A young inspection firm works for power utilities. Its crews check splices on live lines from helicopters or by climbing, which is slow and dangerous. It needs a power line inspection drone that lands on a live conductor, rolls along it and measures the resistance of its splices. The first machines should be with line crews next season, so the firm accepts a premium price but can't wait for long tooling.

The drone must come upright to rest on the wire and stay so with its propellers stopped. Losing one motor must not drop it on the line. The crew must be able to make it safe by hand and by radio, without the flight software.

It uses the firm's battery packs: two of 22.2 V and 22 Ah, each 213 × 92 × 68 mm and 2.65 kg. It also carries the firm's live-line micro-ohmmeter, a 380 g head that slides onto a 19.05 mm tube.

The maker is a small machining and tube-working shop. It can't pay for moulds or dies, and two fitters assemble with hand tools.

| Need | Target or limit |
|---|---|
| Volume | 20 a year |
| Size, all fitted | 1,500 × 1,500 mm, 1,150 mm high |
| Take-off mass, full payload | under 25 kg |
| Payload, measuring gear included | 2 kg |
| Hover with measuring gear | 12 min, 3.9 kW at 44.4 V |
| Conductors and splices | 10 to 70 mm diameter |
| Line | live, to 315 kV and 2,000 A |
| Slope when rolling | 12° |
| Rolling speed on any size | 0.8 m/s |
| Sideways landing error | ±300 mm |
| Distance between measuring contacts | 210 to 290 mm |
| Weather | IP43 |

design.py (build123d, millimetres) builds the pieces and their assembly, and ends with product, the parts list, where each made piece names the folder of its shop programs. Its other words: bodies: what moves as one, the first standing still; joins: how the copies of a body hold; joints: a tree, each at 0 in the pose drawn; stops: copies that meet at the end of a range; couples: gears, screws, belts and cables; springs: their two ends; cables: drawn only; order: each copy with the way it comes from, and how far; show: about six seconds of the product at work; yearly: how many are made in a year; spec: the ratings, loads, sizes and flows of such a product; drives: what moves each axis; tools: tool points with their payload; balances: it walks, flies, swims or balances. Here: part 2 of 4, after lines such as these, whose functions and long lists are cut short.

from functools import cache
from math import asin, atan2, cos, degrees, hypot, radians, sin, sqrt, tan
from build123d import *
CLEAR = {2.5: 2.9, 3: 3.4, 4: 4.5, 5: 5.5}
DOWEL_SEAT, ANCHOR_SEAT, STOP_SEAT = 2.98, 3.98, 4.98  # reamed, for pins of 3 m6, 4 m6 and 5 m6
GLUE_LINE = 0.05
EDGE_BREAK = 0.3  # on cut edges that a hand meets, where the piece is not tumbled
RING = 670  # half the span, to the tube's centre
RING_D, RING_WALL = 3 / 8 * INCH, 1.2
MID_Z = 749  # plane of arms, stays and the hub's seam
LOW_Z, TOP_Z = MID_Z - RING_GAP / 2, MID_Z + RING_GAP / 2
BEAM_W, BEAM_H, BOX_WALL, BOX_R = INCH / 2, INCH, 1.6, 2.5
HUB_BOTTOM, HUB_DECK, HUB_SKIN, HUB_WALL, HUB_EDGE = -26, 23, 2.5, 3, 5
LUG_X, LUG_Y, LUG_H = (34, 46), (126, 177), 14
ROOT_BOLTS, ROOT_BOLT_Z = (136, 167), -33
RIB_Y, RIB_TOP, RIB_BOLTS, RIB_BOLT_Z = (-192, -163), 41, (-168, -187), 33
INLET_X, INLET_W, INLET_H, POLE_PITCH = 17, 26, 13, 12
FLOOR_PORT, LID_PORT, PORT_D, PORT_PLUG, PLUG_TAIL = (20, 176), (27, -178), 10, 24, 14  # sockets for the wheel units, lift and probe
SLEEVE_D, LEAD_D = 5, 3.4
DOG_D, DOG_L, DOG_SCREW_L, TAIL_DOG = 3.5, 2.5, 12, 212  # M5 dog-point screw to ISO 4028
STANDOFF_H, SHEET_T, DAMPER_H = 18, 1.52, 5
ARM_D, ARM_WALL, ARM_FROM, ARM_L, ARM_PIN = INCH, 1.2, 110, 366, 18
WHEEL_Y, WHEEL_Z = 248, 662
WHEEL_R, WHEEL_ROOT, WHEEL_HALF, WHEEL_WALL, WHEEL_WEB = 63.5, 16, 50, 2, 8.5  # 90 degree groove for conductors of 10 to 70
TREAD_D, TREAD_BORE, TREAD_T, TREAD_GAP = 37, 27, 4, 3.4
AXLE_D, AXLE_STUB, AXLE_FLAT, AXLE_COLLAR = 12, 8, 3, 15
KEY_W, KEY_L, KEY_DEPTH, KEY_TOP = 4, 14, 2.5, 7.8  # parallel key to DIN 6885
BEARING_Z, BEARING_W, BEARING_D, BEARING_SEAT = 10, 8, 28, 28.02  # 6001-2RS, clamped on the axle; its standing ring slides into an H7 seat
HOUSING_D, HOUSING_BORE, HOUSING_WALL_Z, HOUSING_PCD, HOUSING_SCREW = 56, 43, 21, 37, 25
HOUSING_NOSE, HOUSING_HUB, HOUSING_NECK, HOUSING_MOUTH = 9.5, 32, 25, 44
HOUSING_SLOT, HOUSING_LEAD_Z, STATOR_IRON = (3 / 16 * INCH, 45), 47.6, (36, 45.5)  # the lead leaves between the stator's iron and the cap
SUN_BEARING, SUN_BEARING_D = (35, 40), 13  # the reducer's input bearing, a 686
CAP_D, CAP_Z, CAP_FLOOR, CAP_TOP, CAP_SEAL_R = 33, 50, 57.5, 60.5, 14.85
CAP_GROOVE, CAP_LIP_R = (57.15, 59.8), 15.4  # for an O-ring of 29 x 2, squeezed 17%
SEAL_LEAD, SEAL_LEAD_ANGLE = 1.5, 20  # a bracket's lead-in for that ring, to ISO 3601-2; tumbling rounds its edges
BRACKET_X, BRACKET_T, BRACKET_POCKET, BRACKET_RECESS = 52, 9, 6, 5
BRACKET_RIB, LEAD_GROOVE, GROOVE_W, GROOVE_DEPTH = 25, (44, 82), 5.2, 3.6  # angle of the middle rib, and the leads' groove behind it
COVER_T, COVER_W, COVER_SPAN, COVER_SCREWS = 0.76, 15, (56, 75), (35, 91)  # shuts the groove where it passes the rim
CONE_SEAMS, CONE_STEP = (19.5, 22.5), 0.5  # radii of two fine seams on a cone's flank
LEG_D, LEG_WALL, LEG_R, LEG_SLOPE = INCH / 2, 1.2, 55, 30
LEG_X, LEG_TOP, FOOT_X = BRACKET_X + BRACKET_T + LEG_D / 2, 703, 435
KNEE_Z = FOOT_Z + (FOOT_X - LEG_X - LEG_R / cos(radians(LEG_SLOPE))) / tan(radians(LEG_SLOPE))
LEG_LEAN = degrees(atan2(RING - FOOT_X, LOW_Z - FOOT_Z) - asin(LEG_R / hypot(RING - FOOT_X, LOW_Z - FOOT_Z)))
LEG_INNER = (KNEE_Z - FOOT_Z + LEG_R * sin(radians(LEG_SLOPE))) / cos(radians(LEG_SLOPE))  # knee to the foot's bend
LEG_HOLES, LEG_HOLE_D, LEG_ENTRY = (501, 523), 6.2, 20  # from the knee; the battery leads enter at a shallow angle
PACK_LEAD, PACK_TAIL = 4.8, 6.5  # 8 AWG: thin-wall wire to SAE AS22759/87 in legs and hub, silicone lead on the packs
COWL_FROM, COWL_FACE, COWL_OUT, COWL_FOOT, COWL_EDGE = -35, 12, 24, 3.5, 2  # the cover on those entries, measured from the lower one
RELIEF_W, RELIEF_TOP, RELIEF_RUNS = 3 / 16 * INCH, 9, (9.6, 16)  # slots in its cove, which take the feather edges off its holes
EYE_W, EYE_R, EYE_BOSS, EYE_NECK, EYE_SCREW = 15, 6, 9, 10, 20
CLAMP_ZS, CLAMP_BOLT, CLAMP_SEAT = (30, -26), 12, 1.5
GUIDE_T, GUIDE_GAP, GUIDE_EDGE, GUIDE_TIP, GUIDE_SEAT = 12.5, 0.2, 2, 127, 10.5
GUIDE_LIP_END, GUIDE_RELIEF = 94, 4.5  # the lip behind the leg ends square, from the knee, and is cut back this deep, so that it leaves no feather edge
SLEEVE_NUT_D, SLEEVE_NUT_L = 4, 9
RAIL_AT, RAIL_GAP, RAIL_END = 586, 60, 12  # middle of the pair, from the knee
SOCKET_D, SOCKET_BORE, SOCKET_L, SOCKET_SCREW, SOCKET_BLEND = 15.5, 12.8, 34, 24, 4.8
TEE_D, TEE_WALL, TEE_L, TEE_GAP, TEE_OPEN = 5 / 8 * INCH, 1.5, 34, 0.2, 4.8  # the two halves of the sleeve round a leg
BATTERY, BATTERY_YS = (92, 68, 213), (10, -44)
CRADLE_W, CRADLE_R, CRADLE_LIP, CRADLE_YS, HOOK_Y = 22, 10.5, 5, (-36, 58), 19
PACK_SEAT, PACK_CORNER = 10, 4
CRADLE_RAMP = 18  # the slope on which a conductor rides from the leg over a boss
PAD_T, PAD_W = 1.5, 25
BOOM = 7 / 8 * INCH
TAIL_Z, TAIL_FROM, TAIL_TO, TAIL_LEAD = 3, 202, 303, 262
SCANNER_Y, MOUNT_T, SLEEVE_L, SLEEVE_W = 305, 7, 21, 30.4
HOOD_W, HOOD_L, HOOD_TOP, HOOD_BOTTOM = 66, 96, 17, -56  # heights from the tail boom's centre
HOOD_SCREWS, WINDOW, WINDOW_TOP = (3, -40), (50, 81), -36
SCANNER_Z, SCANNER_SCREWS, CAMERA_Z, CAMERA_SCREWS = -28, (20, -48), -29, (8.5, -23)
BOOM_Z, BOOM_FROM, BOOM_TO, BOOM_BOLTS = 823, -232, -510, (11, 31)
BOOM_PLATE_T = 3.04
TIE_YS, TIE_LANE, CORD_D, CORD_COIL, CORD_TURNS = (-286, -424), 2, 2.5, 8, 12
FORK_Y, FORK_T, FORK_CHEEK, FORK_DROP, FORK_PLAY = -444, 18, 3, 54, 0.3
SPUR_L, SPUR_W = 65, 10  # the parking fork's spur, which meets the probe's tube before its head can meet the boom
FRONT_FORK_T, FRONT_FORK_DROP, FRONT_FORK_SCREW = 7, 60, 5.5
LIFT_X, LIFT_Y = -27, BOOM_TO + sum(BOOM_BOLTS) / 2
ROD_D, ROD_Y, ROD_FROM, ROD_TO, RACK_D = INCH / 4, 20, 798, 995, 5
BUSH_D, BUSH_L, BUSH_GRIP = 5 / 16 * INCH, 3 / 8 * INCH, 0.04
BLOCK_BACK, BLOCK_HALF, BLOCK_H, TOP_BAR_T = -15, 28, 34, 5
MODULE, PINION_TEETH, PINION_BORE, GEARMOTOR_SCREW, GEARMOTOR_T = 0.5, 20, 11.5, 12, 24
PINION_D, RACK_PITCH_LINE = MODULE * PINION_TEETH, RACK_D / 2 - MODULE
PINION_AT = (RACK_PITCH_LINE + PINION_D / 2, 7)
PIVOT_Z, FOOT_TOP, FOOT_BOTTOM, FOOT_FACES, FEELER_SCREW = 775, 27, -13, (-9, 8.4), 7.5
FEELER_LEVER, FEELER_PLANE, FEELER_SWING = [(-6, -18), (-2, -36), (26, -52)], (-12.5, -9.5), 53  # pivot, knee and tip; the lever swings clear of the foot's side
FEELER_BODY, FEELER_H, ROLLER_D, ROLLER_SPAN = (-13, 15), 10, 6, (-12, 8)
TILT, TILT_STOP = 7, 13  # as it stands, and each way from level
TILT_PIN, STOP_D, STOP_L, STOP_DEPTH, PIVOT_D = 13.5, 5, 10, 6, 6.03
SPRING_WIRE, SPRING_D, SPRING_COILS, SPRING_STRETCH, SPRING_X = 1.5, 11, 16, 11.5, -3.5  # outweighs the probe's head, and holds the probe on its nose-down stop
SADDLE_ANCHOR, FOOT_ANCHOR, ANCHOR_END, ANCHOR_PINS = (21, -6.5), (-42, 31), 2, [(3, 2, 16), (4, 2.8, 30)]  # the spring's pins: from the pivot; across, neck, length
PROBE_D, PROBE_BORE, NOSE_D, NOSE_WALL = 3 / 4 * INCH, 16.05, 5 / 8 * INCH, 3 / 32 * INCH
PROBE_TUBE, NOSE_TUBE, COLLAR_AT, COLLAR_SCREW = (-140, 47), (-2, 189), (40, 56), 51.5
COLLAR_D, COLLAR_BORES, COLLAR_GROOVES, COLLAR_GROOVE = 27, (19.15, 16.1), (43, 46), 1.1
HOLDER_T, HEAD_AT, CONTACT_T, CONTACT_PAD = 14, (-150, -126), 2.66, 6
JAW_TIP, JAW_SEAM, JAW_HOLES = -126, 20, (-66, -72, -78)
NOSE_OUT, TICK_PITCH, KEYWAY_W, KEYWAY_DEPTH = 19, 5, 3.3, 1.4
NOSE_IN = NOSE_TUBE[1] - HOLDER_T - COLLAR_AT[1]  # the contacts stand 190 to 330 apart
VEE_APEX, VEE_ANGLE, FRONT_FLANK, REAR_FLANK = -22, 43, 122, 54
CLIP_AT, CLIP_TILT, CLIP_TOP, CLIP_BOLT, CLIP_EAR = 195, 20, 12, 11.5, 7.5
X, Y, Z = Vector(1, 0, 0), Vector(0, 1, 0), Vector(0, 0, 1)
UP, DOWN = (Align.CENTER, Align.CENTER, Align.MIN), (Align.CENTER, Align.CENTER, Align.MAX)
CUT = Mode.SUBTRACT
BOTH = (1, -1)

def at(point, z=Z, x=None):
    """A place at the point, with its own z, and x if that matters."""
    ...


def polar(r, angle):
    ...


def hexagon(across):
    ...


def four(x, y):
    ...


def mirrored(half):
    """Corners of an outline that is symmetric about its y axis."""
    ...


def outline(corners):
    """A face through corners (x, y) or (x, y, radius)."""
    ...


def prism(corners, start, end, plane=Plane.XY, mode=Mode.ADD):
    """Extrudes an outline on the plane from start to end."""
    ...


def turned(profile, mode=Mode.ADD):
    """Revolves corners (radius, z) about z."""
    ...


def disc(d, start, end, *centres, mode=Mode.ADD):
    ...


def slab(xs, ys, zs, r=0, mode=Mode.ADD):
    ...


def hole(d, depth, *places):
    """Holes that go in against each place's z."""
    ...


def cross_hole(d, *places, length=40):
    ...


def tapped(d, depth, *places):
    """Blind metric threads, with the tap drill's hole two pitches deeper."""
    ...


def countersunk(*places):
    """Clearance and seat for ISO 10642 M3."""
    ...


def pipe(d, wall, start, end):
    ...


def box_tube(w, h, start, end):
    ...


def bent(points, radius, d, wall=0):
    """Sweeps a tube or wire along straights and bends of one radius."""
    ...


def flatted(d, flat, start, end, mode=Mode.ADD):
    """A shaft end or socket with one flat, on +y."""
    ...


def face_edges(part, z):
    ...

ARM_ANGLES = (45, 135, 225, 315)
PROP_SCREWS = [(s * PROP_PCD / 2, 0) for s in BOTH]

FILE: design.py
def make_propeller_plate():
    with BuildPart() as p:
        disc(28, 0, SHEET_T)
        cross_hole(4.2, (0, 0, 0))
        cross_hole(CLEAR[3], *PROP_SCREWS)
    return p.part


# ---------------------------------------------------------------- wheels

CONE_TOP = WHEEL_R - WHEEL_ROOT
CONE_INNER = WHEEL_ROOT - WHEEL_WALL * sqrt(2)
CONE_STEPS = [(r + dr, r - WHEEL_ROOT + dz) for r in CONE_SEAMS for dr, dz in ((0, 0), (0, CONE_STEP), (CONE_STEP, CONE_STEP))]
CONE_OUTSIDE = [(TREAD_BORE / 2, 0), (TREAD_BORE / 2, TREAD_GAP / 2), (WHEEL_ROOT + TREAD_GAP / 2, TREAD_GAP / 2), *CONE_STEPS, (WHEEL_R, CONE_TOP), (WHEEL_R, WHEEL_HALF)]
CONE_INSIDE = [(CONE_INNER + WHEEL_HALF - 1.5, WHEEL_HALF), (CONE_INNER + WHEEL_HALF - 1.5, WHEEL_HALF - 1.5), (CONE_INNER + WHEEL_WEB, WHEEL_WEB, 2), (AXLE_D / 2, WHEEL_WEB)]
BEARING_TOP, SHIM_T = BEARING_Z + BEARING_W, BEARING_Z - WHEEL_WEB
AXLE_ENDS, AXLE_THREAD = (-44, 27), -27
AXLE_FLATS = [(AXLE_ENDS[0], -31), (HOUSING_WALL_Z, AXLE_ENDS[1])]
UNIT_SCREWS = [polar(HOUSING_PCD / 2, 60 + 120 * k) for k in range(3)]
BRUSH_AT = (HOUSING_PCD / 2, 0)
ROOT_FOOT = MID_Z + HUB_BOTTOM - WHEEL_Z  # the hub's underside, above the axle
ROOT_SEATS = [(WHEEL_Y - y, MID_Z + ROOT_BOLT_Z - WHEEL_Z) for y in ROOT_BOLTS]


def make_wheel_cone():
    with BuildPart() as p:
        turned([(AXLE_D / 2, 0), *CONE_OUTSIDE, *CONE_INSIDE])
        chamfer(p.faces().sort_by(Axis.Z)[-1].edges(), EDGE_BREAK)
        slab((0, KEY_TOP), (-KEY_W / 2, KEY_W / 2), (0, WHEEL_WEB), mode=CUT)
    return p.part


def make_tread_ring():
    with BuildPart() as p:
        pipe(TREAD_D, (TREAD_D - TREAD_BORE) / 2, 0, TREAD_T)
    return p.part


def make_axle():
    with BuildPart() as p:
        r, stub = AXLE_D / 2, AXLE_STUB / 2 - 0.02
        turned([(0, AXLE_ENDS[0]), (stub - 0.5, AXLE_ENDS[0]), (stub, AXLE_ENDS[0] + 0.5), (stub, AXLE_THREAD), (r - 0.8, AXLE_THREAD), (r, AXLE_THREAD + 0.8),
                (r, BEARING_TOP), (AXLE_COLLAR / 2, BEARING_TOP), (AXLE_COLLAR / 2, HOUSING_WALL_Z - 0.5), (stub, HOUSING_WALL_Z - 0.5), (stub, AXLE_ENDS[1] - 0.5), (stub - 0.5, AXLE_ENDS[1]), (0, AXLE_ENDS[1])])
        prism([(y, z, KEY_W / 2) for y, z in four(KEY_W / 2, KEY_L / 2)], r - KEY_DEPTH, r + 1, Plane.YZ, CUT)
        for span in AXLE_FLATS:
            slab((AXLE_FLAT, 6), (-6, 6), span, mode=CUT)
    return p.part


def make_key():
    with BuildPart() as p:
        prism([(x, y, KEY_W / 2) for x, y in four(KEY_L / 2, KEY_W / 2)], 0, KEY_W)
    return p.part


def make_shim():
    with BuildPart() as p:
        pipe(17, 2.45, 0, SHIM_T)
    return p.part


def ring_of(bore, outside, width):
    with BuildPart() as p:
        pipe(outside, (outside - bore) / 2, 0, width)
    return p.part


def make_axle_bearing_inner():
    return ring_of(AXLE_D, 17.1, BEARING_W)


def make_axle_bearing_outer():
    return ring_of(17.3, BEARING_D, BEARING_W)


def make_rotor_bearing_inner():
    return ring_of(5, 6.9, 5)


def make_rotor_bearing_outer():
    return ring_of(7.1, 11, 5)


def make_wheel_housing():
    """Lies inside a cone and holds a bearing, with the drive or the brake behind it"""
    with BuildPart() as p:
        nose, r, seat, mouth = HOUSING_NOSE, HOUSING_D / 2, BEARING_SEAT / 2, HOUSING_MOUTH / 2
        turned([(seat + 0.5, nose), (HOUSING_HUB / 2, nose), (HOUSING_HUB / 2, BEARING_TOP), (r - 3, BEARING_TOP), (r, BEARING_TOP + 3), (r, BRACKET_X), (mouth + 0.3, BRACKET_X),
                (mouth, BRACKET_X - 0.3), (mouth, CAP_Z), (HOUSING_BORE / 2, CAP_Z), (HOUSING_BORE / 2, HOUSING_WALL_Z), (HOUSING_NECK / 2, HOUSING_WALL_Z), (HOUSING_NECK / 2, BEARING_TOP),
                (seat, BEARING_TOP), (seat, nose + 0.5)])
        disc(CLEAR[2.5], BEARING_TOP, HOUSING_WALL_Z, *UNIT_SCREWS, mode=CUT)
        disc(DOWEL_SEAT, BEARING_TOP, HOUSING_WALL_Z, BRUSH_AT, mode=CUT)
        tapped(3, 8.5, *[(0, s * HOUSING_SCREW, BRACKET_X) for s in BOTH])
        slab((0, r + 1), (-HOUSING_SLOT[0] / 2, HOUSING_SLOT[0] / 2), (HOUSING_SLOT[1], BRACKET_X), mode=CUT)
    return p.part


CAP_SPIGOT, CAP_R, CAP_SEAT_R = HOUSING_MOUTH / 2 - 0.03, CAP_D / 2 - 0.03, 5.508  # H7 seat for a 685 bearing
CAP_OUTSIDE = [(CAP_SPIGOT, CAP_Z + 0.2), (CAP_SPIGOT, BRACKET_X), (CAP_R, BRACKET_X), (CAP_R, CAP_GROOVE[0] - 0.3), (CAP_R - 0.3, CAP_GROOVE[0]), (CAP_LIP_R, CAP_GROOVE[0]),
               (CAP_LIP_R, CAP_TOP - 0.3)]


def make_wheel_cap():
    """Trapped between a housing and its bracket, it centres the two and holds the rotor's bearing or the encoder."""
    with BuildPart() as p:
        turned([(6, CAP_Z), (CAP_SPIGOT - 0.2, CAP_Z), *CAP_OUTSIDE, (CAP_LIP_R - 0.3, CAP_TOP), (0, CAP_TOP), (0, CAP_FLOOR), (4.5, CAP_FLOOR), (4.5, CAP_Z + 6),
                (CAP_SEAT_R, CAP_Z + 6), (CAP_SEAT_R, CAP_Z + 0.5)])
        turned([(CAP_SEAL_R, CAP_GROOVE[0]), (CAP_LIP_R, CAP_GROOVE[0]), (CAP_LIP_R, CAP_GROOVE[1]), (CAP_SEAL_R, CAP_GROOVE[1])], CUT)
    return p.part


def make_cap_seal():
    with BuildPart() as p:
        Torus(15.5, 1)
    return p.part


def make_reducer_case():
    """The teeth of reducer, rack and pinion are left out"""
    with BuildPart() as p:
        r, seat, (foot, top) = HOUSING_BORE / 2 - 0.05, SUN_BEARING_D / 2, SUN_BEARING
        turned([(10.1, 21), (r, 21), (r, 36), (8.2, 36), (8.2, top), (seat, top), (seat, foot), (5, foot), (5, 34.2), (18, 34.2), (18, 27.8), (10.1, 27.8)])
        disc(2.5, 21, 27.5, *UNIT_SCREWS, mode=CUT)
    return p.part


def make_reducer_bearing():
    """With the bearing in the cap, it carries the rotor at both ends."""
    with BuildPart() as p:
        pipe(SUN_BEARING_D, SUN_BEARING_D / 2 - 3.02, *SUN_BEARING)
    return p.part


def axle_socket(start, end):
    """Takes the axle's flat, which a funnel leads in."""
    flatted(AXLE_STUB, AXLE_FLAT + 0.02, start, end, CUT)
    turned([(0, start), (AXLE_STUB / 2 + 0.4, start), (AXLE_FLAT, start + 1), (0, start + 1)], CUT)


def make_reducer_carrier():
    """Output hub with its three planets."""
    with BuildPart() as p:
        disc(20, 21.5, 28.2)
        disc(15.8, 28.2, 34, *[polar(10, 120 * k) for k in range(3)])
        axle_socket(21.5, 27.5)
    return p.part


def make_reducer_sun():
    with BuildPart() as p:
        disc(4, 28.5, 34.2)
        disc(6, 34.2, SUN_SEAT[1] - 0.5)
    return p.part


def make_wheel_stator():
    with BuildPart() as p:
        pipe(HOUSING_BORE - 0.04, 3, *STATOR_IRON)
        with Locations((0, 0, 42.5)), PolarLocations(15.8, 12):
            Box(6.4, 4.6, 13)
    return p.part


def make_wheel_rotor():
    with BuildPart() as p:
        pipe(24, 3, 38, 47)
    return p.part


SHAFT_OUTSIDE = [(8.68, 40.5), (8.98, 40.8), (8.98, 47), (10, 47), (10, 48.5), (3.3, 48.5), (3.3, 51), (2.503, 51), (2.503, 55.7), (2.2, 56)]  # k5 for the bearing
SUN_SEAT = (3.02, 47)


def make_rotor_shaft():
    """Carries the magnets and the sun"""
    with BuildPart() as p:
        (r, floor), start, end = SUN_SEAT, SHAFT_OUTSIDE[0][1], SHAFT_OUTSIDE[-1][1]
        turned([(r + 0.3, start), *SHAFT_OUTSIDE, (0, end), (0, floor), (r, floor), (r, start + 0.3)])
    return p.part


def make_brake_body():
    with BuildPart() as p:
        r = HOUSING_BORE / 2 - 0.05
        turned([(12, 21), (r, 21), (r, 41), (8, 41), (8, 39.1), (18.2, 39.1), (18.2, 35.9), (12, 35.9)])
        disc(2.5, 21, 28, *UNIT_SCREWS, mode=CUT)
    return p.part


def make_brake_disc():
    with BuildPart() as p:
        disc(36, 36, 39)
        disc(14, 32, 41)
        axle_socket(32, 41)
    return p.part


def make_encoder():
    with BuildPart() as p:
        disc(24, 47.5, CAP_Z)
        disc(10.95, CAP_Z, 55)
    return p.part


def make_encoder_magnet():
    return plain(6, 2.5)


def make_earthing_brush():
    with BuildPart() as p:
        turned([(0, WHEEL_WEB), (1.5, WHEEL_WEB), (1.5, 11), (2.3, 11), (2.3, BEARING_TOP), (1.5, BEARING_TOP), (1.5, HOUSING_WALL_Z), (0, HOUSING_WALL_Z)])
    return p.part


@cache
def make_left_bracket():
    """x runs toward the hub, y up, z outward from the wheel."""
    with BuildPart() as p:
        root = WHEEL_Y - LUG_Y[1] - 1, WHEEL_Y - LUG_Y[0] - 2
        prism([(-31, 0, 45), (-17, -34, 6), (22, -34, 12), (root[1], 44, 6), (root[1], ROOT_FOOT, 2), (root[0], ROOT_FOOT, 2), (root[0], 47, 5),
               (50, 42, 20), (20, 37, 20), (-17, 37, 6)], 0, BRACKET_T)
        prism([(root[0], 47, 2), (100, 40, 6), (root[1] - 1, 47, 2), (root[1] - 1, ROOT_FOOT, 2), (root[0], ROOT_FOOT, 2)], LUG_X[1] - BRACKET_X, 0)
        slab((root[0] - 2, root[1] + 5), (48, ROOT_FOOT + 5), (BRACKET_T - BRACKET_RECESS, BRACKET_T), 0, CUT)
        for pocket in ([(31, 10), (52, 20), (59, 0), (34, -20)], [(54.5, 21), (103, 44), (108, 38.5), (61.5, 2)], [(24, 15.5), (24, 34.5), (51, 39), (82, 44)]):
            prism([(*corner, 2.7) for corner in pocket], BRACKET_T - BRACKET_POCKET, BRACKET_T, mode=CUT)
        with BuildSketch(Plane.XY.rotated((0, 0, BRACKET_RIB))):
            SlotCenterPoint((sum(LEAD_GROOVE) / 2, 0), (LEAD_GROOVE[0], 0), GROOVE_W)
        extrude(amount=GROOVE_DEPTH, mode=CUT)
        tapped(3, 6, *[at((*polar(r, BRACKET_RIB), 0), -Z) for r in COVER_SCREWS])
        cross_hole(CAP_D, (0, 0, 0))
        Cone(CAP_D / 2 + SEAL_LEAD * tan(radians(SEAL_LEAD_ANGLE)), CAP_D / 2, SEAL_LEAD, align=UP, mode=CUT)  # the cap's O-ring enters from the wheel's side
        cross_hole(4, *[(s * CLAMP_BOLT, z, 0) for s in BOTH for z in CLAMP_ZS])
        cross_hole(CLEAR[5], *ROOT_SEATS)
        countersunk(*[(0, s * HOUSING_SCREW, BRACKET_T) for s in BOTH])
    return p.part


def make_right_bracket():
    with BuildPart() as p:
        add(mirror(make_left_bracket(), Plane.XZ, mode=Mode.PRIVATE))
    return p.part


def make_lead_cover():
    """Keeps the leads in a bracket's groove, which runs along x. They come in through one notch and leave through the other, far from the rim"""
    with BuildPart() as p:
        w, side, (a, b), (inner, outer) = COVER_W / 2, GROOVE_W / 2 + 0.6, COVER_SPAN, COVER_SCREWS
        prism([(inner - 4, -4, 3), (inner + 4, -4, 3), (inner + 4, side, 1.5), (a, side, 1.5), (a, -w, 2), (outer + 4, -w, 3), (outer + 4, 3.4, 3), (outer - 4, 3.4, 3),
               (outer - 4, -side, 1.5), (b, -side, 1.5), (b, w, 2), (inner - 4, w, 3)], 0, COVER_T)
        cross_hole(3.2, *[(r, 0, 0) for r in COVER_SCREWS])
    return p.part


# ---------------------------------------------------------------- legs and batteries


def slope(s, out=0):
    """A point s down the leg's inner run from the knee and so far outside it, as (x, z) from the knee."""
    (sx, sz), (ox, oz) = polar(s, LEG_SLOPE - 90), polar(out, LEG_SLOPE)
    return sx + ox, sz + oz


def on_leg(s, out=0, y=0):
    x, z = slope(s, out)
    return Vector(LEG_X + x, y, KNEE_Z + z)


LEG_UP, LEG_OUT = (on_leg(-1) - on_leg(0)), (on_leg(0, 1) - on_leg(0))
EYE = Pos(RING, 0, LOW_Z) * Rot(0, LEG_LEAN, 0)
LEG_PATH = [Vector(LEG_X, 0, LEG_TOP), on_leg(0), on_leg(LEG_INNER + LEG_R / tan(radians(LEG_SLOPE + LEG_LEAN) / 2)), (EYE * Pos(0, 0, -EYE_NECK)).position]
GUIDE_BOLTS = [(-10, 24), slope(45, 10), slope(78, -10.5)]
RAIL_STOPS = [RAIL_AT + s * RAIL_GAP / 2 for s in BOTH]
ENTRY_WAY = on_leg(*polar(1, LEG_ENTRY)) - on_leg(0)
ENTRIES = [at(on_leg(s, LEG_D / 2), ENTRY_WAY, Y) for s in LEG_HOLES]


def leg(entries):
    with BuildPart() as p:
        add(bent(LEG_PATH, LEG_R, LEG_D, LEG_WALL))
        cross_hole(CLEAR[3], EYE * at((0, 0, -EYE_SCREW), X), *[at(on_leg(s), Y) for s in RAIL_STOPS])  # the rails' screws lie where a landing doesn't strain the tube
        for entry in entries:
            cross_hole(LEG_HOLE_D, entry, length=30)
    return p.part


def make_front_leg():
    return leg(ENTRIES)


def make_rear_leg():
    return leg(())


COWL_HOLES = [s - LEG_HOLES[1] for s in LEG_HOLES]
COWL_RELIEFS = [(x + 2, x + run) for x, run in zip(COWL_HOLES, RELIEF_RUNS)]
COWL_END = [(COWL_FACE / cos(radians(LEG_ENTRY)) + (LEG_D / 2 - out) * tan(radians(LEG_ENTRY)), out) for out in (-LEG_D, COWL_OUT)]
COWL_OUTLINE = [(COWL_FROM, -LEG_D), COWL_END[0], (*COWL_END[1], 3), (COWL_FROM + 14, COWL_OUT, 6), (COWL_FROM, LEG_D / 2 + 3, 6)]


def make_entry_cowl():
    """Bonded over a front leg's entries; x runs down the leg, y outward. The leads leave it along the leg, as they bend no tighter"""
    with BuildPart() as p:
        prism(COWL_OUTLINE, -LEG_D / 2, LEG_D / 2)
        fillet(face_edges(p, -LEG_D / 2) + face_edges(p, LEG_D / 2), COWL_EDGE)
        split(bisect_by=Plane.ZX.offset(COWL_FOOT))
        cross_hole(LEG_D + 2 * GLUE_LINE, at((0, 0, 0), X), length=100)
        cross_hole(LEG_HOLE_D + 0.1, *[at((x, LEG_D / 2, 0), (*polar(1, LEG_ENTRY), 0)) for x in COWL_HOLES], length=80)
        with BuildSketch(Plane.XZ.offset(-RELIEF_TOP)):
            for start, end in COWL_RELIEFS:
                SlotCenterPoint(((start + end) / 2, 0), (end, 0), RELIEF_W)
        extrude(amount=RELIEF_TOP, mode=CUT)
    return p.part


def make_leg_eye():
    with BuildPart() as p:
        prism([(EYE_R + 1, -EYE_NECK), (EYE_R + 1, EYE_R + 1, EYE_R), (-EYE_BOSS, EYE_R + 1, EYE_R), (-EYE_BOSS, -EYE_NECK)], -EYE_W / 2, EYE_W / 2, Plane.XZ)
        disc(LEG_D - 2 * LEG_WALL - 0.12, -EYE_SCREW - 10, -EYE_NECK)
        chamfer(face_edges(p, -EYE_SCREW - 10), 0.8)
        cross_hole(9.6, at((0, 0, 0), Y))
        cross_hole(3, at((0, 0, -EYE_SCREW), X))
        hole(3, 6, at((-EYE_BOSS, 0, 0), -X))  # a set screw locks it on the ring
    return p.part


def saddle_clamp(d, bolt, thread, foot, seat, width):
    """Straddles a tube on the z axis from +x, and stops short of its base so that its screws squeeze the tube."""
    with BuildPart() as p:
        r, tip = d / 2, bolt + thread + 0.5
        half = [(foot, tip, 1), (seat, tip, 1), (seat, r + 1.5, 1.7), (r + 2.5, r + 1.5, min(r - 1, r - seat))]
        prism([*half, *((x, -y, c) for x, y, c in reversed(half))], -width / 2, width / 2)
        prism([(r, r, r), (-d, r), (-d, -r), (r, -r, r)], -width, width, mode=CUT)
        cross_hole(CLEAR[thread], *[at((0, s * bolt, 0), X) for s in BOTH])
    return p.part


def make_leg_clamp():
    return saddle_clamp(LEG_D, CLAMP_BOLT, 4, 0.5 - LEG_D / 2, CLAMP_SEAT, 10)


GUIDE_CHANNEL = [(0, 45, 0), (0, 0, 0), (*slope(GUIDE_TIP + 11), 0)]


@cache
def make_left_guide():
    """Half of a guide that leads the conductor from the leg into the wheel; its flank runs out flush with the leg. The origin is the leg's knee."""
    with BuildPart() as p:
        prism([(-14.5, 34, 2.5), (14.5, 34, 2.5), (14.5, 4, 30), (*slope(62, 14.5), 2.5), (*slope(62, 2), 2.7), (*slope(80, 2), 2.7), (*slope(80, 11), 2.5),
               (*slope(GUIDE_TIP, 1), 2.5), (*slope(GUIDE_TIP, -LEG_D / 2), 2.5), (*slope(90, -15), 40), (-31.5, -34, 12), (-31.5, 19, 2.5), (-14.5, 0, 2.7)], GUIDE_GAP, GUIDE_T)
        fillet(face_edges(p, GUIDE_T), GUIDE_EDGE)
        prism([(-25, 0, 2.7), (-8, -17, 8), (13, -53, 2.7), (-25, -30, 5)], 0, GUIDE_T, mode=CUT)
        add(bent(GUIDE_CHANNEL, LEG_R, LEG_D), mode=CUT)
        prism([slope(GUIDE_LIP_END), slope(GUIDE_TIP), slope(GUIDE_TIP, LEG_D), slope(GUIDE_LIP_END, LEG_D)], 0, GUIDE_RELIEF, mode=CUT)
        cross_hole(SLEEVE_NUT_D + 0.1, *GUIDE_BOLTS)
        disc(6, GUIDE_SEAT, GUIDE_T, *GUIDE_BOLTS, mode=CUT)
    return p.part


def make_right_guide():
    with BuildPart() as p:
        add(mirror(make_left_guide(), Plane.XY, mode=Mode.PRIVATE))
    return p.part


def make_sleeve_nut():
    with BuildPart() as p:
        r = SLEEVE_NUT_D / 2
        turned([(1.5, -SLEEVE_NUT_L), (r, -SLEEVE_NUT_L), (r, 0), (2.85, 0), (2.85, 0.3), (2.3, 1.1), (1.3, 1.65), (0, 1.65), (0, -1), (1.5, -1)])
        prism(hexagon(2), 0.2, 1.65, mode=CUT)
    return p.part


def make_rail():
    with BuildPart() as p:
        pipe(LEG_D, LEG_WALL, RAIL_END - WHEEL_Y, WHEEL_Y - RAIL_END)
        cross_hole(CLEAR[3], *[at((0, 0, s * (WHEEL_Y - SOCKET_SCREW)), Y) for s in BOTH])
    return p.part


def tee_half(side):
    """Cuts a sleeve along x down to the half on that side of z. It leaves the leg bare on +y, where the conductor slides."""
    cross_hole(TEE_D - 2 * TEE_WALL, at((0, 0, 0), X), length=2 * TEE_L)
    slab((-TEE_L, TEE_L), (-TEE_D, TEE_D), (side * TEE_GAP, -side * TEE_D), mode=CUT)
    slab((-TEE_L, TEE_L), (0, TEE_D), (0, side * TEE_OPEN), mode=CUT)


def make_rail_socket():
    """A tee that is bonded to the leg and screwed through it to its cap, so that the leg keeps its temper."""
    with BuildPart() as p:
        r, bore = SOCKET_D / 2, SOCKET_BORE / 2
        turned([(0, 0), (r, 0), (r, SOCKET_L - 0.4), (r - 0.4, SOCKET_L), (bore + 0.4, SOCKET_L), (bore, SOCKET_L - 0.4), (bore, RAIL_END), (0, RAIL_END)])
        with Locations(at((0, 0, 0), X, -Z)):
            Cylinder(TEE_D / 2, TEE_L)
        fillet([e for e in p.edges() if e.geom_type not in (GeomType.LINE, GeomType.CIRCLE)], SOCKET_BLEND)
        tee_half(1)
        hole(3, RAIL_END, (0, 0, RAIL_END))
        cross_hole(CLEAR[3], at((0, 0, SOCKET_SCREW), Y))
    return p.part

def make_socket_cap():
    with BuildPart() as p:
        with Locations(at((0, 0, 0), X)):
            Cylinder(TEE_D / 2, TEE_L)
        tee_half(-1)
        cross_hole(CLEAR[3], (0, 0, 0))
    return p.part


LIP_X, LIP_TOP, CRADLE_SEAT = BATTERY[0] / 2 + PAD_T + CRADLE_LIP, HOOK_Y + 6, PACK_SEAT - PAD_T


def make_cradle():
    """x runs up the leg, y outward, z along the rails."""
    with BuildPart() as p:
        rail, back, r = RAIL_GAP / 2, CRADLE_SEAT - 3, CRADLE_R
        heel = r * tan(radians(CRADLE_RAMP / 2))
        toe = heel + (r - LEG_D / 2 + 1) / tan(radians(CRADLE_RAMP))
        bosses = [corner for x in (-rail, rail) for corner in ((x - toe - 2, back, 2.7), (x - toe, 1 - LEG_D / 2, 1.5), (x - heel, -r, r), (x + r, -r, r), (x + r, back, 2.7))]
        lip = [(LIP_X, back, 3), (LIP_X, LIP_TOP, 1.5), (LIP_X - CRADLE_LIP, LIP_TOP, 1.5), (LIP_X - CRADLE_LIP, CRADLE_SEAT, PACK_CORNER + PAD_T)]
        prism([*bosses[1:], *mirrored(lip)], -CRADLE_W / 2, CRADLE_W / 2)
        cross_hole(12.8, *[(s * rail, 0, 0) for s in BOTH])
        hole(4, 6, at((rail, -r, 0), -Y))
        hole(3, CRADLE_LIP, *[at((s * LIP_X, HOOK_Y, 0), s * X) for s in BOTH])
    return p.part


def make_cradle_pad():
    """Grips the pack and keeps it off the metal"""
    with BuildPart() as p:
        w, top = BATTERY[0] / 2, LIP_TOP + 1
        prism(mirrored([(w + PAD_T, CRADLE_SEAT, PACK_CORNER + PAD_T), (w + PAD_T, top), (w, top), (w, PACK_SEAT, PACK_CORNER)]), -PAD_W / 2, PAD_W / 2)
    return p.part


def make_battery():
    with BuildPart() as p:
        w, h, l = BATTERY
        slab((-w / 2, w / 2), (PACK_SEAT, PACK_SEAT + h), (-l / 2, l / 2), PACK_CORNER)
        fillet(face_edges(p, l / 2) + face_edges(p, -l / 2), 2)
        prism([(x, z, 6) for x, z in four(w / 2 - 9, l / 2 - 22)], -PACK_SEAT - h, 0.6 - PACK_SEAT - h, Plane.XZ, CUT)  # sunk panel
        disc(12, l / 2, l / 2 + 1, (0, PACK_SEAT + h / 2))  # charge test button
    return p.part


STRAP_END = HOOK_Y + 23


def make_strap():
    with BuildPart() as p:
        w, top = BATTERY[0] / 2, PACK_SEAT + BATTERY[1]
        prism(mirrored([(w, top, PACK_CORNER), (w, STRAP_END - 3, 1), (LIP_X + 3, STRAP_END - 3, 2), (LIP_X + 3, STRAP_END + 4, 2), (w + 1.5, STRAP_END + 12), (w + 1.5, top + 1.5, 5.5)]), -12, 12)
        for s in BOTH:
            slab((s * LIP_X, s * (LIP_X + 1.5)), (STRAP_END - 1, STRAP_END + 1), (-12, 12), mode=CUT)
        slab((-w - 0.5, -w - 6), (STRAP_END + 13, STRAP_END + 29), (-14, 14), 1)  # cam buckle, which frees the pack without a tool
    return p.part


def make_strap_hook():
    with BuildPart() as p:
        bar = STRAP_END - HOOK_Y
        prism(mirrored([(3.5, -4, 2), (17, bar - 5, 3), (15, bar + 1, 2)]), 0, 1.5)
        prism(mirrored([(4, 5, 1), (14.5, bar - 5, 1), (13.5, bar - 1, 0.8)]), 0, 1.5, mode=CUT)
        cross_hole(3.2, (0, 0, 0))
    return p.part


PLUG_POLES, PLUG_END = [(s * POLE_PITCH / 2, 0) for s in BOTH], 64


def make_battery_plug():
    with BuildPart() as p:
        slab((0.5 - INLET_W / 2, INLET_W / 2 - 0.5), (0.5 - INLET_H / 2, INLET_H / 2 - 0.5), (0, 22), 3)
        disc(PACK_TAIL, 0, 16, *PLUG_POLES, mode=CUT)
    return p.part


def make_battery_socket():
    with BuildPart() as p:
        slab((-INLET_W / 2, INLET_W / 2), (-INLET_H / 2, INLET_H / 2), (22, 48), 3)
        slab((-10, 10), (-4.5, 4.5), (48, PLUG_END), 3)
        disc(PACK_LEAD, 28, PLUG_END, *PLUG_POLES, mode=CUT)
    return p.part


# ---------------------------------------------------------------- scanner (z runs aft, y up, from the tail boom's centre)

HOOD_IN = HOOD_W / 2 - SHEET_T


def make_tail_boom():
    with BuildPart() as p:
        box_tube(BOOM, BOOM, TAIL_FROM, TAIL_TO)
        hole(SLEEVE_D, 4, at((0, -BOOM / 2, TAIL_LEAD), -Y))
        hole(DOG_D + 0.1, 4, at((0, -BOOM / 2, TAIL_DOG), -Y))
    return p.part


def make_scanner_mount():
    with BuildPart() as p:
        slab((-HOOD_IN, HOOD_IN), (HOOD_BOTTOM + SHEET_T + 0.2, HOOD_TOP - SHEET_T - 0.2), (0, MOUNT_T), 2.5)
        slab((-SLEEVE_W / 2, SLEEVE_W / 2), (-SLEEVE_W / 2, SLEEVE_W / 2), (-SLEEVE_L, 0), 3)
        w = BOOM / 2 + 0.08
        slab((-w, w), (-w, w), (-SLEEVE_L, TAIL_TO - SCANNER_Y), 2.6, CUT)
        cross_hole(16, (0, 0, 0))
        cross_hole(CLEAR[3], *[(s * SCANNER_SCREWS[0], SCANNER_SCREWS[1], 0) for s in BOTH])
        cross_hole(3, *[(s * CAMERA_SCREWS[0], CAMERA_SCREWS[1], 0) for s in BOTH])
        tapped(3, 6, *[at((s * HOOD_IN, y, MOUNT_T / 2), s * X) for s in BOTH for y in HOOD_SCREWS])
        hole(4, 6, at((0, SLEEVE_W / 2, -SLEEVE_L / 2), Y))
    return p.part


def make_scanner_hood():
    with BuildPart() as p:
        prism(mirrored([(HOOD_W / 2, HOOD_TOP, 2 * SHEET_T), (HOOD_W / 2, HOOD_BOTTOM), (HOOD_IN, HOOD_BOTTOM), (HOOD_IN, HOOD_TOP - SHEET_T, SHEET_T)]), 0, HOOD_L)
        slab((-HOOD_W, HOOD_W), (HOOD_BOTTOM, WINDOW_TOP), WINDOW, mode=CUT)
        cross_hole(CLEAR[3], *[at((0, y, MOUNT_T / 2), X) for y in HOOD_SCREWS], length=2 * HOOD_W)
    return p.part


TRAY_HALF, TRAY_TOP, TRAY_WINDOW = HOOD_IN - 0.1, HOOD_TOP - SHEET_T - 0.1, 27


def make_scanner_tray():
    with BuildPart() as p:
        floor, back = HOOD_BOTTOM + SHEET_T, HOOD_L - SHEET_T
        prism([(HOOD_BOTTOM, 0), (HOOD_BOTTOM, HOOD_L, 2 * SHEET_T), (TRAY_TOP, HOOD_L), (TRAY_TOP, back), (floor, back, SHEET_T), (floor, 0)], -TRAY_HALF, TRAY_HALF, Plane.YZ)
        fillet([e for e in p.edges().filter_by(Axis.Z) if abs(e.center().Y - TRAY_TOP) < 1e-6], 2)
        slab((-TRAY_WINDOW, TRAY_WINDOW), (HOOD_BOTTOM, floor), WINDOW, mode=CUT)
    return p.part


def make_scanner():
    with BuildPart() as p:
        slab((-25, 25), (-25, 25), (MOUNT_T, WINDOW[0]), 4)
        hole(3, 7, *[at((s * SCANNER_SCREWS[0], SCANNER_SCREWS[1] - SCANNER_Z, MOUNT_T), -Z) for s in BOTH])
    return p.part


def make_scanner_window():
    with BuildPart() as p:
        turned([(0, WINDOW[0]), (24, WINDOW[0]), (22, WINDOW[1] + 3, 3), (0, WINDOW[1] + 3)])
    return p.part


def make_landing_camera():
    with BuildPart() as p:
        slab((-13, 13), (-11, 11), (-20, 0), 2)
        with Locations(at((0, -11, -10), -Y)):
            Cylinder(7, 8, align=UP)
        cross_hole(CLEAR[3], *[(s * CAMERA_SCREWS[0], CAMERA_SCREWS[1] - CAMERA_Z, 0) for s in BOTH], length=60)
    return p.part


# ---------------------------------------------------------------- probe lift

BOOM_L = BOOM_FROM - BOOM_TO
BLOCK_FRONT = -BOOM / 2 - LIFT_X
BLOCK_BOLTS = [BOOM_TO + b - LIFT_Y for b in BOOM_BOLTS]
PLATE_BOLTS = [*((BOOM_FROM - b, BOOM_Z - MID_Z) for b in BOOM_BOLTS), *((y, RIB_BOLT_Z) for y in RIB_BOLTS)]
RACK_FROM = PIVOT_Z + FOOT_TOP - 5
LIFT_RANGE = [BOOM_Z + BLOCK_H / 2 - ROD_TO, 0]


def make_boom():
    with BuildPart() as p:
        box_tube(BOOM, BOOM, 0, BOOM_L)
        cross_hole(CLEAR[4], *[at((0, 0, z), X) for b in BOOM_BOLTS for z in (b, BOOM_L - b)])
        cross_hole(CLEAR[3], at((0, 0, BOOM_FROM - FORK_Y), X))
    return p.part


def make_boom_insert():
    """Keeps the bolts from crushing the boom"""
    with BuildPart() as p:
        w = BOOM / 2 - BOX_WALL - 0.08
        slab((-w, w), (-w, w), (0, sum(BOOM_BOLTS)))
        chamfer(p.edges().filter_by(Axis.Z), 1)
        cross_hole(CLEAR[4], *[at((0, 0, b), X) for b in BOOM_BOLTS])
        tapped(3, 8, *[at((0, s * FRONT_FORK_SCREW, 0), -Z) for s in BOTH])
    return p.part


def make_boom_plate():
    """x runs aft and y up, from the hub's centre."""
    with BuildPart() as p:
        top, foot = BOOM_Z - MID_Z + 13, HUB_DECK + 0.5
        prism([(-160, foot, 2), (-160, RIB_TOP + 1, 4), (-236, top, 8), (-272, top, 3), (-272, top - 26, 6), (-232, foot, 10)], 0, BOOM_PLATE_T)
        prism([(-198, 41, 3), (-229, 32, 3), (-241, 63, 3)], 0, BOOM_PLATE_T, mode=CUT)
        cross_hole(CLEAR[4], *PLATE_BOLTS)
    return p.part


def make_cable_tie():
    """Holds the leads of lift and probe on the boom, clear of the propellers"""
    with BuildPart() as p:
        for t, mode in ((1, Mode.ADD), (0, CUT)):
            w = BOOM / 2 + t
            prism(mirrored([(w, -w, BOX_R + t), (w, w + 0.5, BOX_R + t), (TIE_LANE + 1.5, w + LEAD_D + 0.3, 1.5 + t)]), -1.8, 1.8, mode=mode)
    return p.part


FORK_HALF = BOOM / 2 + 0.1 + FORK_CHEEK


def probe_seat(fork):
    """Cuts the funnel and the seat in which the raised probe's tube ends the lift's travel."""
    r = PROBE_D / 2 + FORK_PLAY
    prism(mirrored([(r + 3, -22), (r, -8), (r, PROBE_D / 2, r)]), HEAD_AT[1], 40, Plane(fork.inverse() * PROBE), CUT)


def make_parking_fork():
    """Hangs under the boom, whose centre is the origin. With the front fork on the pivot's other side, it locks the raised probe's tilt."""
    with BuildPart() as p:
        w = BOOM / 2 + 0.1
        prism(mirrored([(FORK_HALF, -FORK_DROP, 1), (FORK_HALF, 6, 1.2)]), -FORK_T / 2, FORK_T / 2)
        slab((-w, w), (-BOOM / 2, BOOM), (-FORK_T, FORK_T), mode=CUT)
        tie, under = FORK_Y - TIE_YS[1], -BOOM / 2  # the spur bridges a cable tie
        prism([(under, 0), (under, tie + 5), (under - 2, tie + 3), (under - 2, tie - 3), (under, tie - 5), (under, -SPUR_L), (-40, -SPUR_L), (-40, 0)], -SPUR_W / 2, SPUR_W / 2, Plane.YZ)
        cross_hole(CLEAR[3], at((0, 0, 0), X))
        probe_seat(FORK)
    return p.part


def make_front_fork():
    """Closes the boom's front end, and keeps the raised probe's head from dropping. It has one prong, as the spring rises beside it"""
    with BuildPart() as p:
        prong, left = SPRING_X + SPRING_D / 2 + 0.8, 0.2 - BOOM / 2
        prism([(left, -BOOM / 2, 2), (prong, -BOOM / 2, 3), (prong, -FRONT_FORK_DROP), (FORK_HALF + 1, -FRONT_FORK_DROP, 1), (FORK_HALF + 1, -BOOM, 20), (BOOM / 2, BOOM / 2, 2.5),
               (left, BOOM / 2, 2.5)], 0, FRONT_FORK_T)
        cross_hole(CLEAR[3], *[(0, s * FRONT_FORK_SCREW, 0) for s in BOTH])
        probe_seat(FRONT_FORK)
    return p.part


def make_guide_block():
    with BuildPart() as p:
        slab((BLOCK_BACK, BLOCK_FRONT), (-BLOCK_HALF, BLOCK_HALF), (-BLOCK_H / 2, BLOCK_H / 2), 3)
        cross_hole(BUSH_D, *[(0, s * ROD_Y, 0) for s in BOTH])
        cross_hole(RACK_D + 0.1, (0, 0, 0))
        hole(PINION_BORE, 3.5 - BLOCK_BACK, at((BLOCK_BACK, *PINION_AT), -X))
        tapped(4, 9, *[at((BLOCK_FRONT, y, 0), X) for y in BLOCK_BOLTS])
        tapped(3, 7, *[at((BLOCK_BACK, PINION_AT[0] + s * GEARMOTOR_SCREW, PINION_AT[1]), -X) for s in BOTH])
    return p.part


def make_bush():
    return ring_of(ROD_D + 0.12, BUSH_D + BUSH_GRIP, BUSH_L)


def make_guide_rod():
    with BuildPart() as p:
        disc(ROD_D, 0, ROD_TO - ROD_FROM)
        tapped(3, 8, at((0, 0, 0), -Z), (0, 0, ROD_TO - ROD_FROM))
    return p.part


def make_top_bar():
    with BuildPart() as p:
        slab((-5, 5), (-ROD_Y - 5, ROD_Y + 5), (0, TOP_BAR_T), 5)
        cross_hole(CLEAR[3], *[(0, s * ROD_Y, 0) for s in BOTH])
        cross_hole(RACK_D + 0.1, (0, 0, 0))
    return p.part


def plain(d, length):
    with BuildPart() as p:
        disc(d, 0, length)
    return p.part


def make_rack():
    """Rack and pinion are drawn to their pitch lines"""
    with BuildPart() as p:
        length = ROD_TO + 4 - RACK_FROM
        disc(RACK_D, 0, length)
        slab((-RACK_D, RACK_D), (RACK_PITCH_LINE, RACK_D), (6, length - 5), mode=CUT)
    return p.part


def make_pinion():
    with BuildPart() as p:
        disc(PINION_D - 0.1, 6, 18)
        flatted(4, 1.5, 6, 18, CUT)
    return p.part


def make_lift_gearmotor():
    """z is the output's axis, y up."""
    with BuildPart() as p:
        slab((-19, 19), (-14, 50), (-GEARMOTOR_T, 0), 4)
        fillet(face_edges(p, -GEARMOTOR_T), 2)
        with Locations(at((19, 38, -GEARMOTOR_T / 2), X)):  # the lead's gland
            Cylinder(5, 10, align=UP)
        turned([(0, 0), (PINION_BORE / 2 - 0.02, 0), (PINION_BORE / 2 - 0.02, 2.5), (PINION_BORE / 2 - 0.5, 3), (0, 3)])  # the pilot that sets the centre distance
        hole(6.1, 15, (0, 0, 3))
        cross_hole(CLEAR[3], *[(s * GEARMOTOR_SCREW, 0, 0) for s in BOTH], length=60)
    return p.part


def make_lift_output():
    with BuildPart() as p:
        disc(6, -11.9, 5.9)
        flatted(4, 1.5, 5.9, 17)
    return p.part


def make_slide_foot():
    """The origin is the probe's pivot."""
    with BuildPart() as p:
        rear, front, horn, under = ROD_Y + 6, FOOT_ANCHOR[0] - 4.5, FOOT_ANCHOR[1] + 4.5, FOOT_TOP - 12
        prism([(12, FOOT_BOTTOM, 2), (12, under, 3.5), (rear, under, 1), (rear, FOOT_TOP, 1), (front + 16, FOOT_TOP, 3.5), (front + 8, horn, 3), (front, horn, 3), (front, FOOT_TOP - 3, 3),
               (front + 16, under, 6), (-12, under, 3.5), (-12, FOOT_BOTTOM, 2)], *FOOT_FACES, Plane.YZ)
        cross_hole(PIVOT_D, at((0, 0, 0), X))
        hole(round(STOP_D + 4 * TILT_PIN * sin(radians(TILT_STOP / 2)), 1), 6, at((FOOT_FACES[1], 0, TILT_PIN), X))  # limits the tilt
        cross_hole(ANCHOR_SEAT, at((0, *FOOT_ANCHOR), X))
        hole(6.4, PIVOT_Z + FOOT_TOP - ROD_FROM, *[(0, s * ROD_Y, FOOT_TOP) for s in BOTH])
        hole(CLEAR[3], 12, *[(0, s * ROD_Y, FOOT_TOP) for s in BOTH])
        hole(RACK_D + 0.1, PIVOT_Z + FOOT_TOP - RACK_FROM, (0, 0, FOOT_TOP))
        tapped(3, 7, *[at((0, s * FEELER_SCREW, FOOT_BOTTOM), -Z) for s in BOTH])
    return p.part


def make_feeler():
    """Screwed under the slide's foot, and placed like it."""
    with BuildPart() as p:
        slab((FOOT_FACES[0], 6), FEELER_BODY, (FOOT_BOTTOM - FEELER_H, FOOT_BOTTOM), 2)
        with Locations(at((0, FEELER_BODY[1], FEELER_LEVER[0][1]), Y)):  # the lead's gland
            Cylinder(3, 5, align=UP)
        hole(4.1, 6, at((FOOT_FACES[0], *FEELER_LEVER[0]), -X))
        cross_hole(CLEAR[3], *[(0, s * FEELER_SCREW, FOOT_BOTTOM) for s in BOTH])
    return p.part


def make_feeler_lever():
    """As the probe comes down, the conductor swings the roller aft and up behind the switch, and the lift slows."""
    with BuildPart() as p:
        pivot, knee, tip = FEELER_LEVER
        with BuildSketch(Plane.YZ.offset(FEELER_PLANE[0])):
            for ends in (((pivot, 4.5), (knee, 7)), ((knee, 7), (tip, 4.5))):
                make_hull([edge for centre, r in ends for edge in (Pos(centre) * Circle(r, mode=Mode.PRIVATE)).edges()])
        extrude(amount=FEELER_PLANE[1] - FEELER_PLANE[0])
        for d, centre, (start, end) in ((4, pivot, (FEELER_PLANE[1], FOOT_FACES[0] + 5.9)), (4, tip, (FEELER_PLANE[0] - 1, ROLLER_SPAN[0] - LIFT_X)),
                                        (ROLLER_D, tip, [x - LIFT_X for x in ROLLER_SPAN])):
            with Locations(at((start, *centre), X)):
                Cylinder(d / 2, end - start, align=UP)
    return p.part


# ---------------------------------------------------------------- probe (z runs to its nose, y up, from the pivot)

SADDLE_BACK, SADDLE_W, SADDLE_R, SADDLE_LUG = -18, 20, 12, (-10, 24.5)
SADDLE_BOLT, SADDLE_EARS, SADDLE_SLIT = 15.5, (-8.5, 7), 5.3


def vee(s, off=0):
    """A point s down the contacts' right flank from their apex, and so far behind the edge."""
    (sx, sy), (ox, oy) = polar(s, VEE_ANGLE - 90), polar(off, VEE_ANGLE)
    return sx + ox, VEE_APEX + sy + oy


FRONT_SCREWS = [(0, -13), *mirrored([vee(48, 7.5)])]
REAR_SCREWS = mirrored([vee(40, 6.5)])


def make_probe_saddle():
    """A slit clamp round the probe tube. Its ears stand sideways, so that a splice passes under it."""
    with BuildPart() as p:
        with BuildSketch(Plane.XY.offset(-SADDLE_W / 2)) as section:
            (x, top), (low, high), tip = SADDLE_LUG, SADDLE_EARS, SADDLE_BOLT + 3.5
            Circle(SADDLE_R)
            add(outline([(SADDLE_BACK, -8, 2), (0, -8), (x, 0), (x, top, 2), (SADDLE_BACK, top, 2)]))
            add(outline([(0, low), (tip, low, 1.5), (tip, high, 1.5), (0, high)]))
            fillet([v for v in section.vertices() if abs(hypot(v.X, v.Y) - SADDLE_R) < 0.01 and abs(v.Y) > 1], 2.7)
        extrude(amount=SADDLE_W)
        cross_hole(PROBE_D + 0.04, (0, 0, 0))
        slab((0, tip + 1), (-SADDLE_SLIT / 2, SADDLE_SLIT / 2), (-SADDLE_W, SADDLE_W), mode=CUT)
        hole(5, 12, at((SADDLE_BACK, 0, 0), -X))
        hole(STOP_SEAT, STOP_DEPTH, at((SADDLE_BACK, TILT_PIN, 0), -X))
        cross_hole(DOWEL_SEAT, at((SADDLE_BACK, *SADDLE_ANCHOR), X))
        hole(CLEAR[3], high, at((SADDLE_BOLT, high, 0), Y))
        hole(3, -low, at((SADDLE_BOLT, low, 0), -Y))
    return p.part


@cache
def make_anchor_pin(d, neck, length):
    """Grooved pin to DIN 1469; z = 0 is the middle of the neck that takes the spring's hook."""
    with BuildPart() as p:
        r, foot = d / 2, ANCHOR_END - length
        turned([(0, foot), (r - 0.3, foot), (r, foot + 0.3), (r, -0.8), (neck / 2, -0.8), (neck / 2, 0.8), (r, 0.8), (r, ANCHOR_END), (0, ANCHOR_END)])
    return p.part


def make_balance_spring():
    with BuildPart() as p:
        pipe(SPRING_D, SPRING_WIRE, 0, SPRING_L)
    return p.part


def make_shoulder_screw():
    with BuildPart() as p:
        turned([(0, -25), (2.5, -25), (2.5, -18), (2.99, -18), (2.99, 0), (5, 0), (5, 4.5), (0, 4.5)])
        prism(hexagon(3), 2, 4.5, mode=CUT)
    return p.part


KEYWAY, TICK_DEPTH = (COLLAR_SCREW - NOSE_OUT + 0.15, COLLAR_SCREW + NOSE_IN + 1), 0.3  # the centres of its ends
TICKS = [COLLAR_AT[1] + 9 + TICK_PITCH * k for k in range(22)]


def make_probe_tube():
    with BuildPart() as p:
        pipe(PROBE_D, (PROBE_D - PROBE_BORE) / 2, *PROBE_TUBE)
    return p.part


def make_nose_tube():
    with BuildPart() as p:
        pipe(NOSE_D, NOSE_WALL, *NOSE_TUBE)
        with BuildSketch(Plane.ZX.offset(NOSE_D / 2)):  # the collar's pin runs in it, keeps the contact upright and stops the nose
            SlotCenterPoint((sum(KEYWAY) / 2, 0), (KEYWAY[0], 0), KEYWAY_W)
        extrude(amount=-KEYWAY_DEPTH, mode=CUT)
        for z in TICKS:  # the scale by which the contacts' distance is set
            slab((-NOSE_D / 2, TICK_DEPTH - NOSE_D / 2), (-4, 4), (z - 0.6, z + 0.6), mode=CUT)
    return p.part


def make_collar():
    with BuildPart() as p:
        (a, b), r, (wide, narrow) = COLLAR_AT, COLLAR_D / 2, COLLAR_BORES
        turned([(wide / 2, a), (r - 1, a), (r, a + 1), (r, b - 1), (r - 1, b), (narrow / 2, b), (narrow / 2, PROBE_TUBE[1]), (wide / 2, PROBE_TUBE[1])])
        for z in COLLAR_GROOVES:  # for the grip
            turned([(r - 0.6, z), (r, z), (r, z + COLLAR_GROOVE), (r - 0.6, z + COLLAR_GROOVE)], CUT)
        hole(DOWEL_SEAT, 8, at((0, r, COLLAR_SCREW), Y))
        hole(3, 8, at((r, 0, COLLAR_SCREW), X))
    return p.part


def make_contact_holder():
    with BuildPart() as p:
        prism(mirrored([(0, VEE_APEX + 3.5, 2), (*vee(60, 2.5), 2), (*vee(54, 13), 3), (12.5, -16, 6), (12.5, 12.5, 12.5)]), 0, HOLDER_T)
        cross_hole(NOSE_D + 0.25, (0, 0, 0))
        hole(2.3, 10, *[(x, y, HOLDER_T) for x, y in FRONT_SCREWS])
    return p.part


def make_front_contact():
    with BuildPart() as p:
        prism(mirrored([(0, VEE_APEX, 2), (*vee(FRONT_FLANK), 1), (*vee(FRONT_FLANK - 2, 4), 1), (*vee(66, 19), 4), (*vee(58, 13), 3), (12, -16, 6), (12, 12, 12)]), 0, CONTACT_T)
        cross_hole(3.2, (0, 0), *FRONT_SCREWS)
    return p.part


LUG_T, LUG_BARREL = 0.8, (4.1, -9)


def make_contact_lug():
    """Bolted to the front contact's bare back, inside the nose tube"""
    with BuildPart() as p:
        y, end = LUG_BARREL
        prism([(2.8, -2.8, 2.8), (2.8, 2), (1.3, y + 0.4), (-1.3, y + 0.4), (-2.8, 2), (-2.8, -2.8, 2.8)], -LUG_T, 0)
        disc(2.6, end, 0, (0, y))
        cross_hole(3.2, (0, 0, 0))
    return p.part


def make_rear_contact():
    with BuildPart() as p:
        prism(mirrored([(0, VEE_APEX, 2), (*vee(REAR_FLANK), 1), (*vee(REAR_FLANK - 6, 13), 2), (7.5, -11, 3)]), 0, CONTACT_T)
        cross_hole(CLEAR[3], *REAR_SCREWS)
    return p.part


def make_probe_head():
    """The meter, with the two legs of its open-jaw current sensor."""
    with BuildPart() as p:
        prism(mirrored([(0, VEE_APEX + 4, 4), (37, -58, 8), (39, JAW_TIP, 4), (62, JAW_TIP, 4), (64, -3, 7), (12, 14, 12)]), *HEAD_AT)
        fillet(face_edges(p, HEAD_AT[0]) + face_edges(p, HEAD_AT[1]), 2)
        for s in BOTH:  # the seam of each leg's end cap, and three small holes above it
            with BuildPart(mode=CUT):
                slab((s * 30, s * 70), (JAW_TIP + JAW_SEAM, JAW_TIP + JAW_SEAM + 1), HEAD_AT)
                slab((s * 39.2, s * 61.6), (JAW_TIP, 0), (HEAD_AT[0] + 1, HEAD_AT[1] - 1), mode=CUT)
            hole(2, 3, *[at((s * 64, y, HEAD_AT[1] - 6), s * X) for y in JAW_HOLES])
        prism(mirrored([(0, VEE_APEX + 8), vee(47, 5), vee(45, 12), (8, -12)]), HEAD_AT[1] - 3, HEAD_AT[1] + CONTACT_PAD)
        hole(PROBE_D + 0.1, HEAD_AT[1] - PROBE_TUBE[0], (0, 0, HEAD_AT[1]))
        disc(5, PROBE_TUBE[0], PROBE_TUBE[0] + 6, (LUG_BARREL[0], 0))  # socket for the front contact's lead
        hole(3, 8, *[(x, y, HEAD_AT[1] + CONTACT_PAD) for x, y in REAR_SCREWS])
    return p.part


def make_camera_clip():
    """Pinches a stay, which runs along z; x points away from the probe."""
    with BuildPart() as p:
        rise = tan(radians(CLIP_TILT))
        top = CLIP_TOP / cos(radians(CLIP_TILT))
        prism([(-9, top - 9 * rise, 1.5), (-9, -CLIP_EAR, 4), (16, -CLIP_EAR, 1.5), (16, CLIP_EAR, 1.5), (7, CLIP_EAR, 0.5), (7, top + 7 * rise, 1.5)], -9, 9)
        cross_hole(RING_D + 0.05, (0, 0, 0))
        slab((0, 17), (-0.5, 0.5), (-9, 9), mode=CUT)
        cross_hole(CLEAR[3], at((CLIP_BOLT, 0, 0), Y), length=2 * CLIP_EAR)
    return p.part


CAMERA_BACK = -10


def make_probe_camera():
    """Looks along z; its foot is at y = -10, and its back is a socket like those of the hub."""
    with BuildPart() as p:
        turned([(0, CAMERA_BACK - 8), (PORT_D / 2, CAMERA_BACK - 8), (PORT_D / 2, CAMERA_BACK - 2), (9, CAMERA_BACK), (9, 10), (7, 11), (7, 18), (5.5, 18), (5.5, 17), (0, 17)])
        slab((-6, 6), (-10, -5), (-7, 7))
    return p.part


# ---------------------------------------------------------------- standard parts

HEADS = {"ISO4762": {2.5: (4.5, 2.5, 2), 3: (5.5, 3, 2.5), 4: (7, 4, 3), 5: (8.5, 5, 4)}, "ISO7380": {3: (5.7, 1.65, 2), 4: (7.6, 2.2, 2.5)},
         "ISO10642": {3: (6.72, 1.86, 2)}, "ISO4026": {3: (3, 0, 1.5), 4: (4, 0, 2)}}  # head across, head high, key


@cache
def make_screw(name):
    standard, size = name.split()
    d, length = map(float, size[1:].split("x"))
    (across, high, key), r = HEADS[standard][d], d / 2
    head = {"ISO4762": [(r, 0), (across / 2, 0), (across / 2, 0.9 * high), (0.46 * across, high), (0, high)],
            "ISO7380": [(r, 0), (across / 2, 0), (across / 2, 0.15 * high), (0.4 * across, 0.65 * high), (0.23 * across, high), (0, high)],
            "ISO10642": [(r, -high), (across / 2, 0), (0, 0)], "ISO4026": [(r, 0), (0, 0)]}[standard]
    with BuildPart() as p:
        turned([(0, -length), (0.8 * r, -length), (r, 0.2 * r - length), *head])
        prism(hexagon(key), head[-1][1] - 0.5 * d, head[-1][1], mode=CUT)
    return p.part


def make_tapping_screw():
    with BuildPart() as p:
        turned([(0, -9.5), (0.3, -9.5), (1.45, -7.2), (1.45, 0), (2.75, 0), (2.75, 1.4), (1.8, 2.4), (0, 2.4)])
        slab((-1.4, 1.4), (-0.3, 0.3), (1.2, 2.4), mode=CUT)
        slab((-0.3, 0.3), (-1.4, 1.4), (1.2, 2.4), mode=CUT)
    return p.part


@cache
def make_nut(d, across, high, collar=0):
    with BuildPart() as p:
        prism(hexagon(across), 0, high)
        if collar:
            disc(0.92 * across, high, high + collar)
        cross_hole(d, (0, 0, 0))
    return p.part


@cache
def make_dowel(length, d=3):
    with BuildPart() as p:
        disc(d, 0, length)
        chamfer(p.edges().filter_by(GeomType.CIRCLE), 0.3)
    return p.part


def make_thrust_washer():
    return ring_of(6.4, 12, 0.5)


# ---------------------------------------------------------------- where the copies stand

HERE = Location()
QUARTERS = [Rot(0, 0, 90 * k) for k in range(4)]
HALVES = [HERE, Rot(0, 0, 180)]
HUB = Pos(0, 0, MID_Z)
ARMS = [Rot(0, 0, a) * at((ARM_FROM, 0, MID_Z), X, Y) for a in ARM_ANGLES]
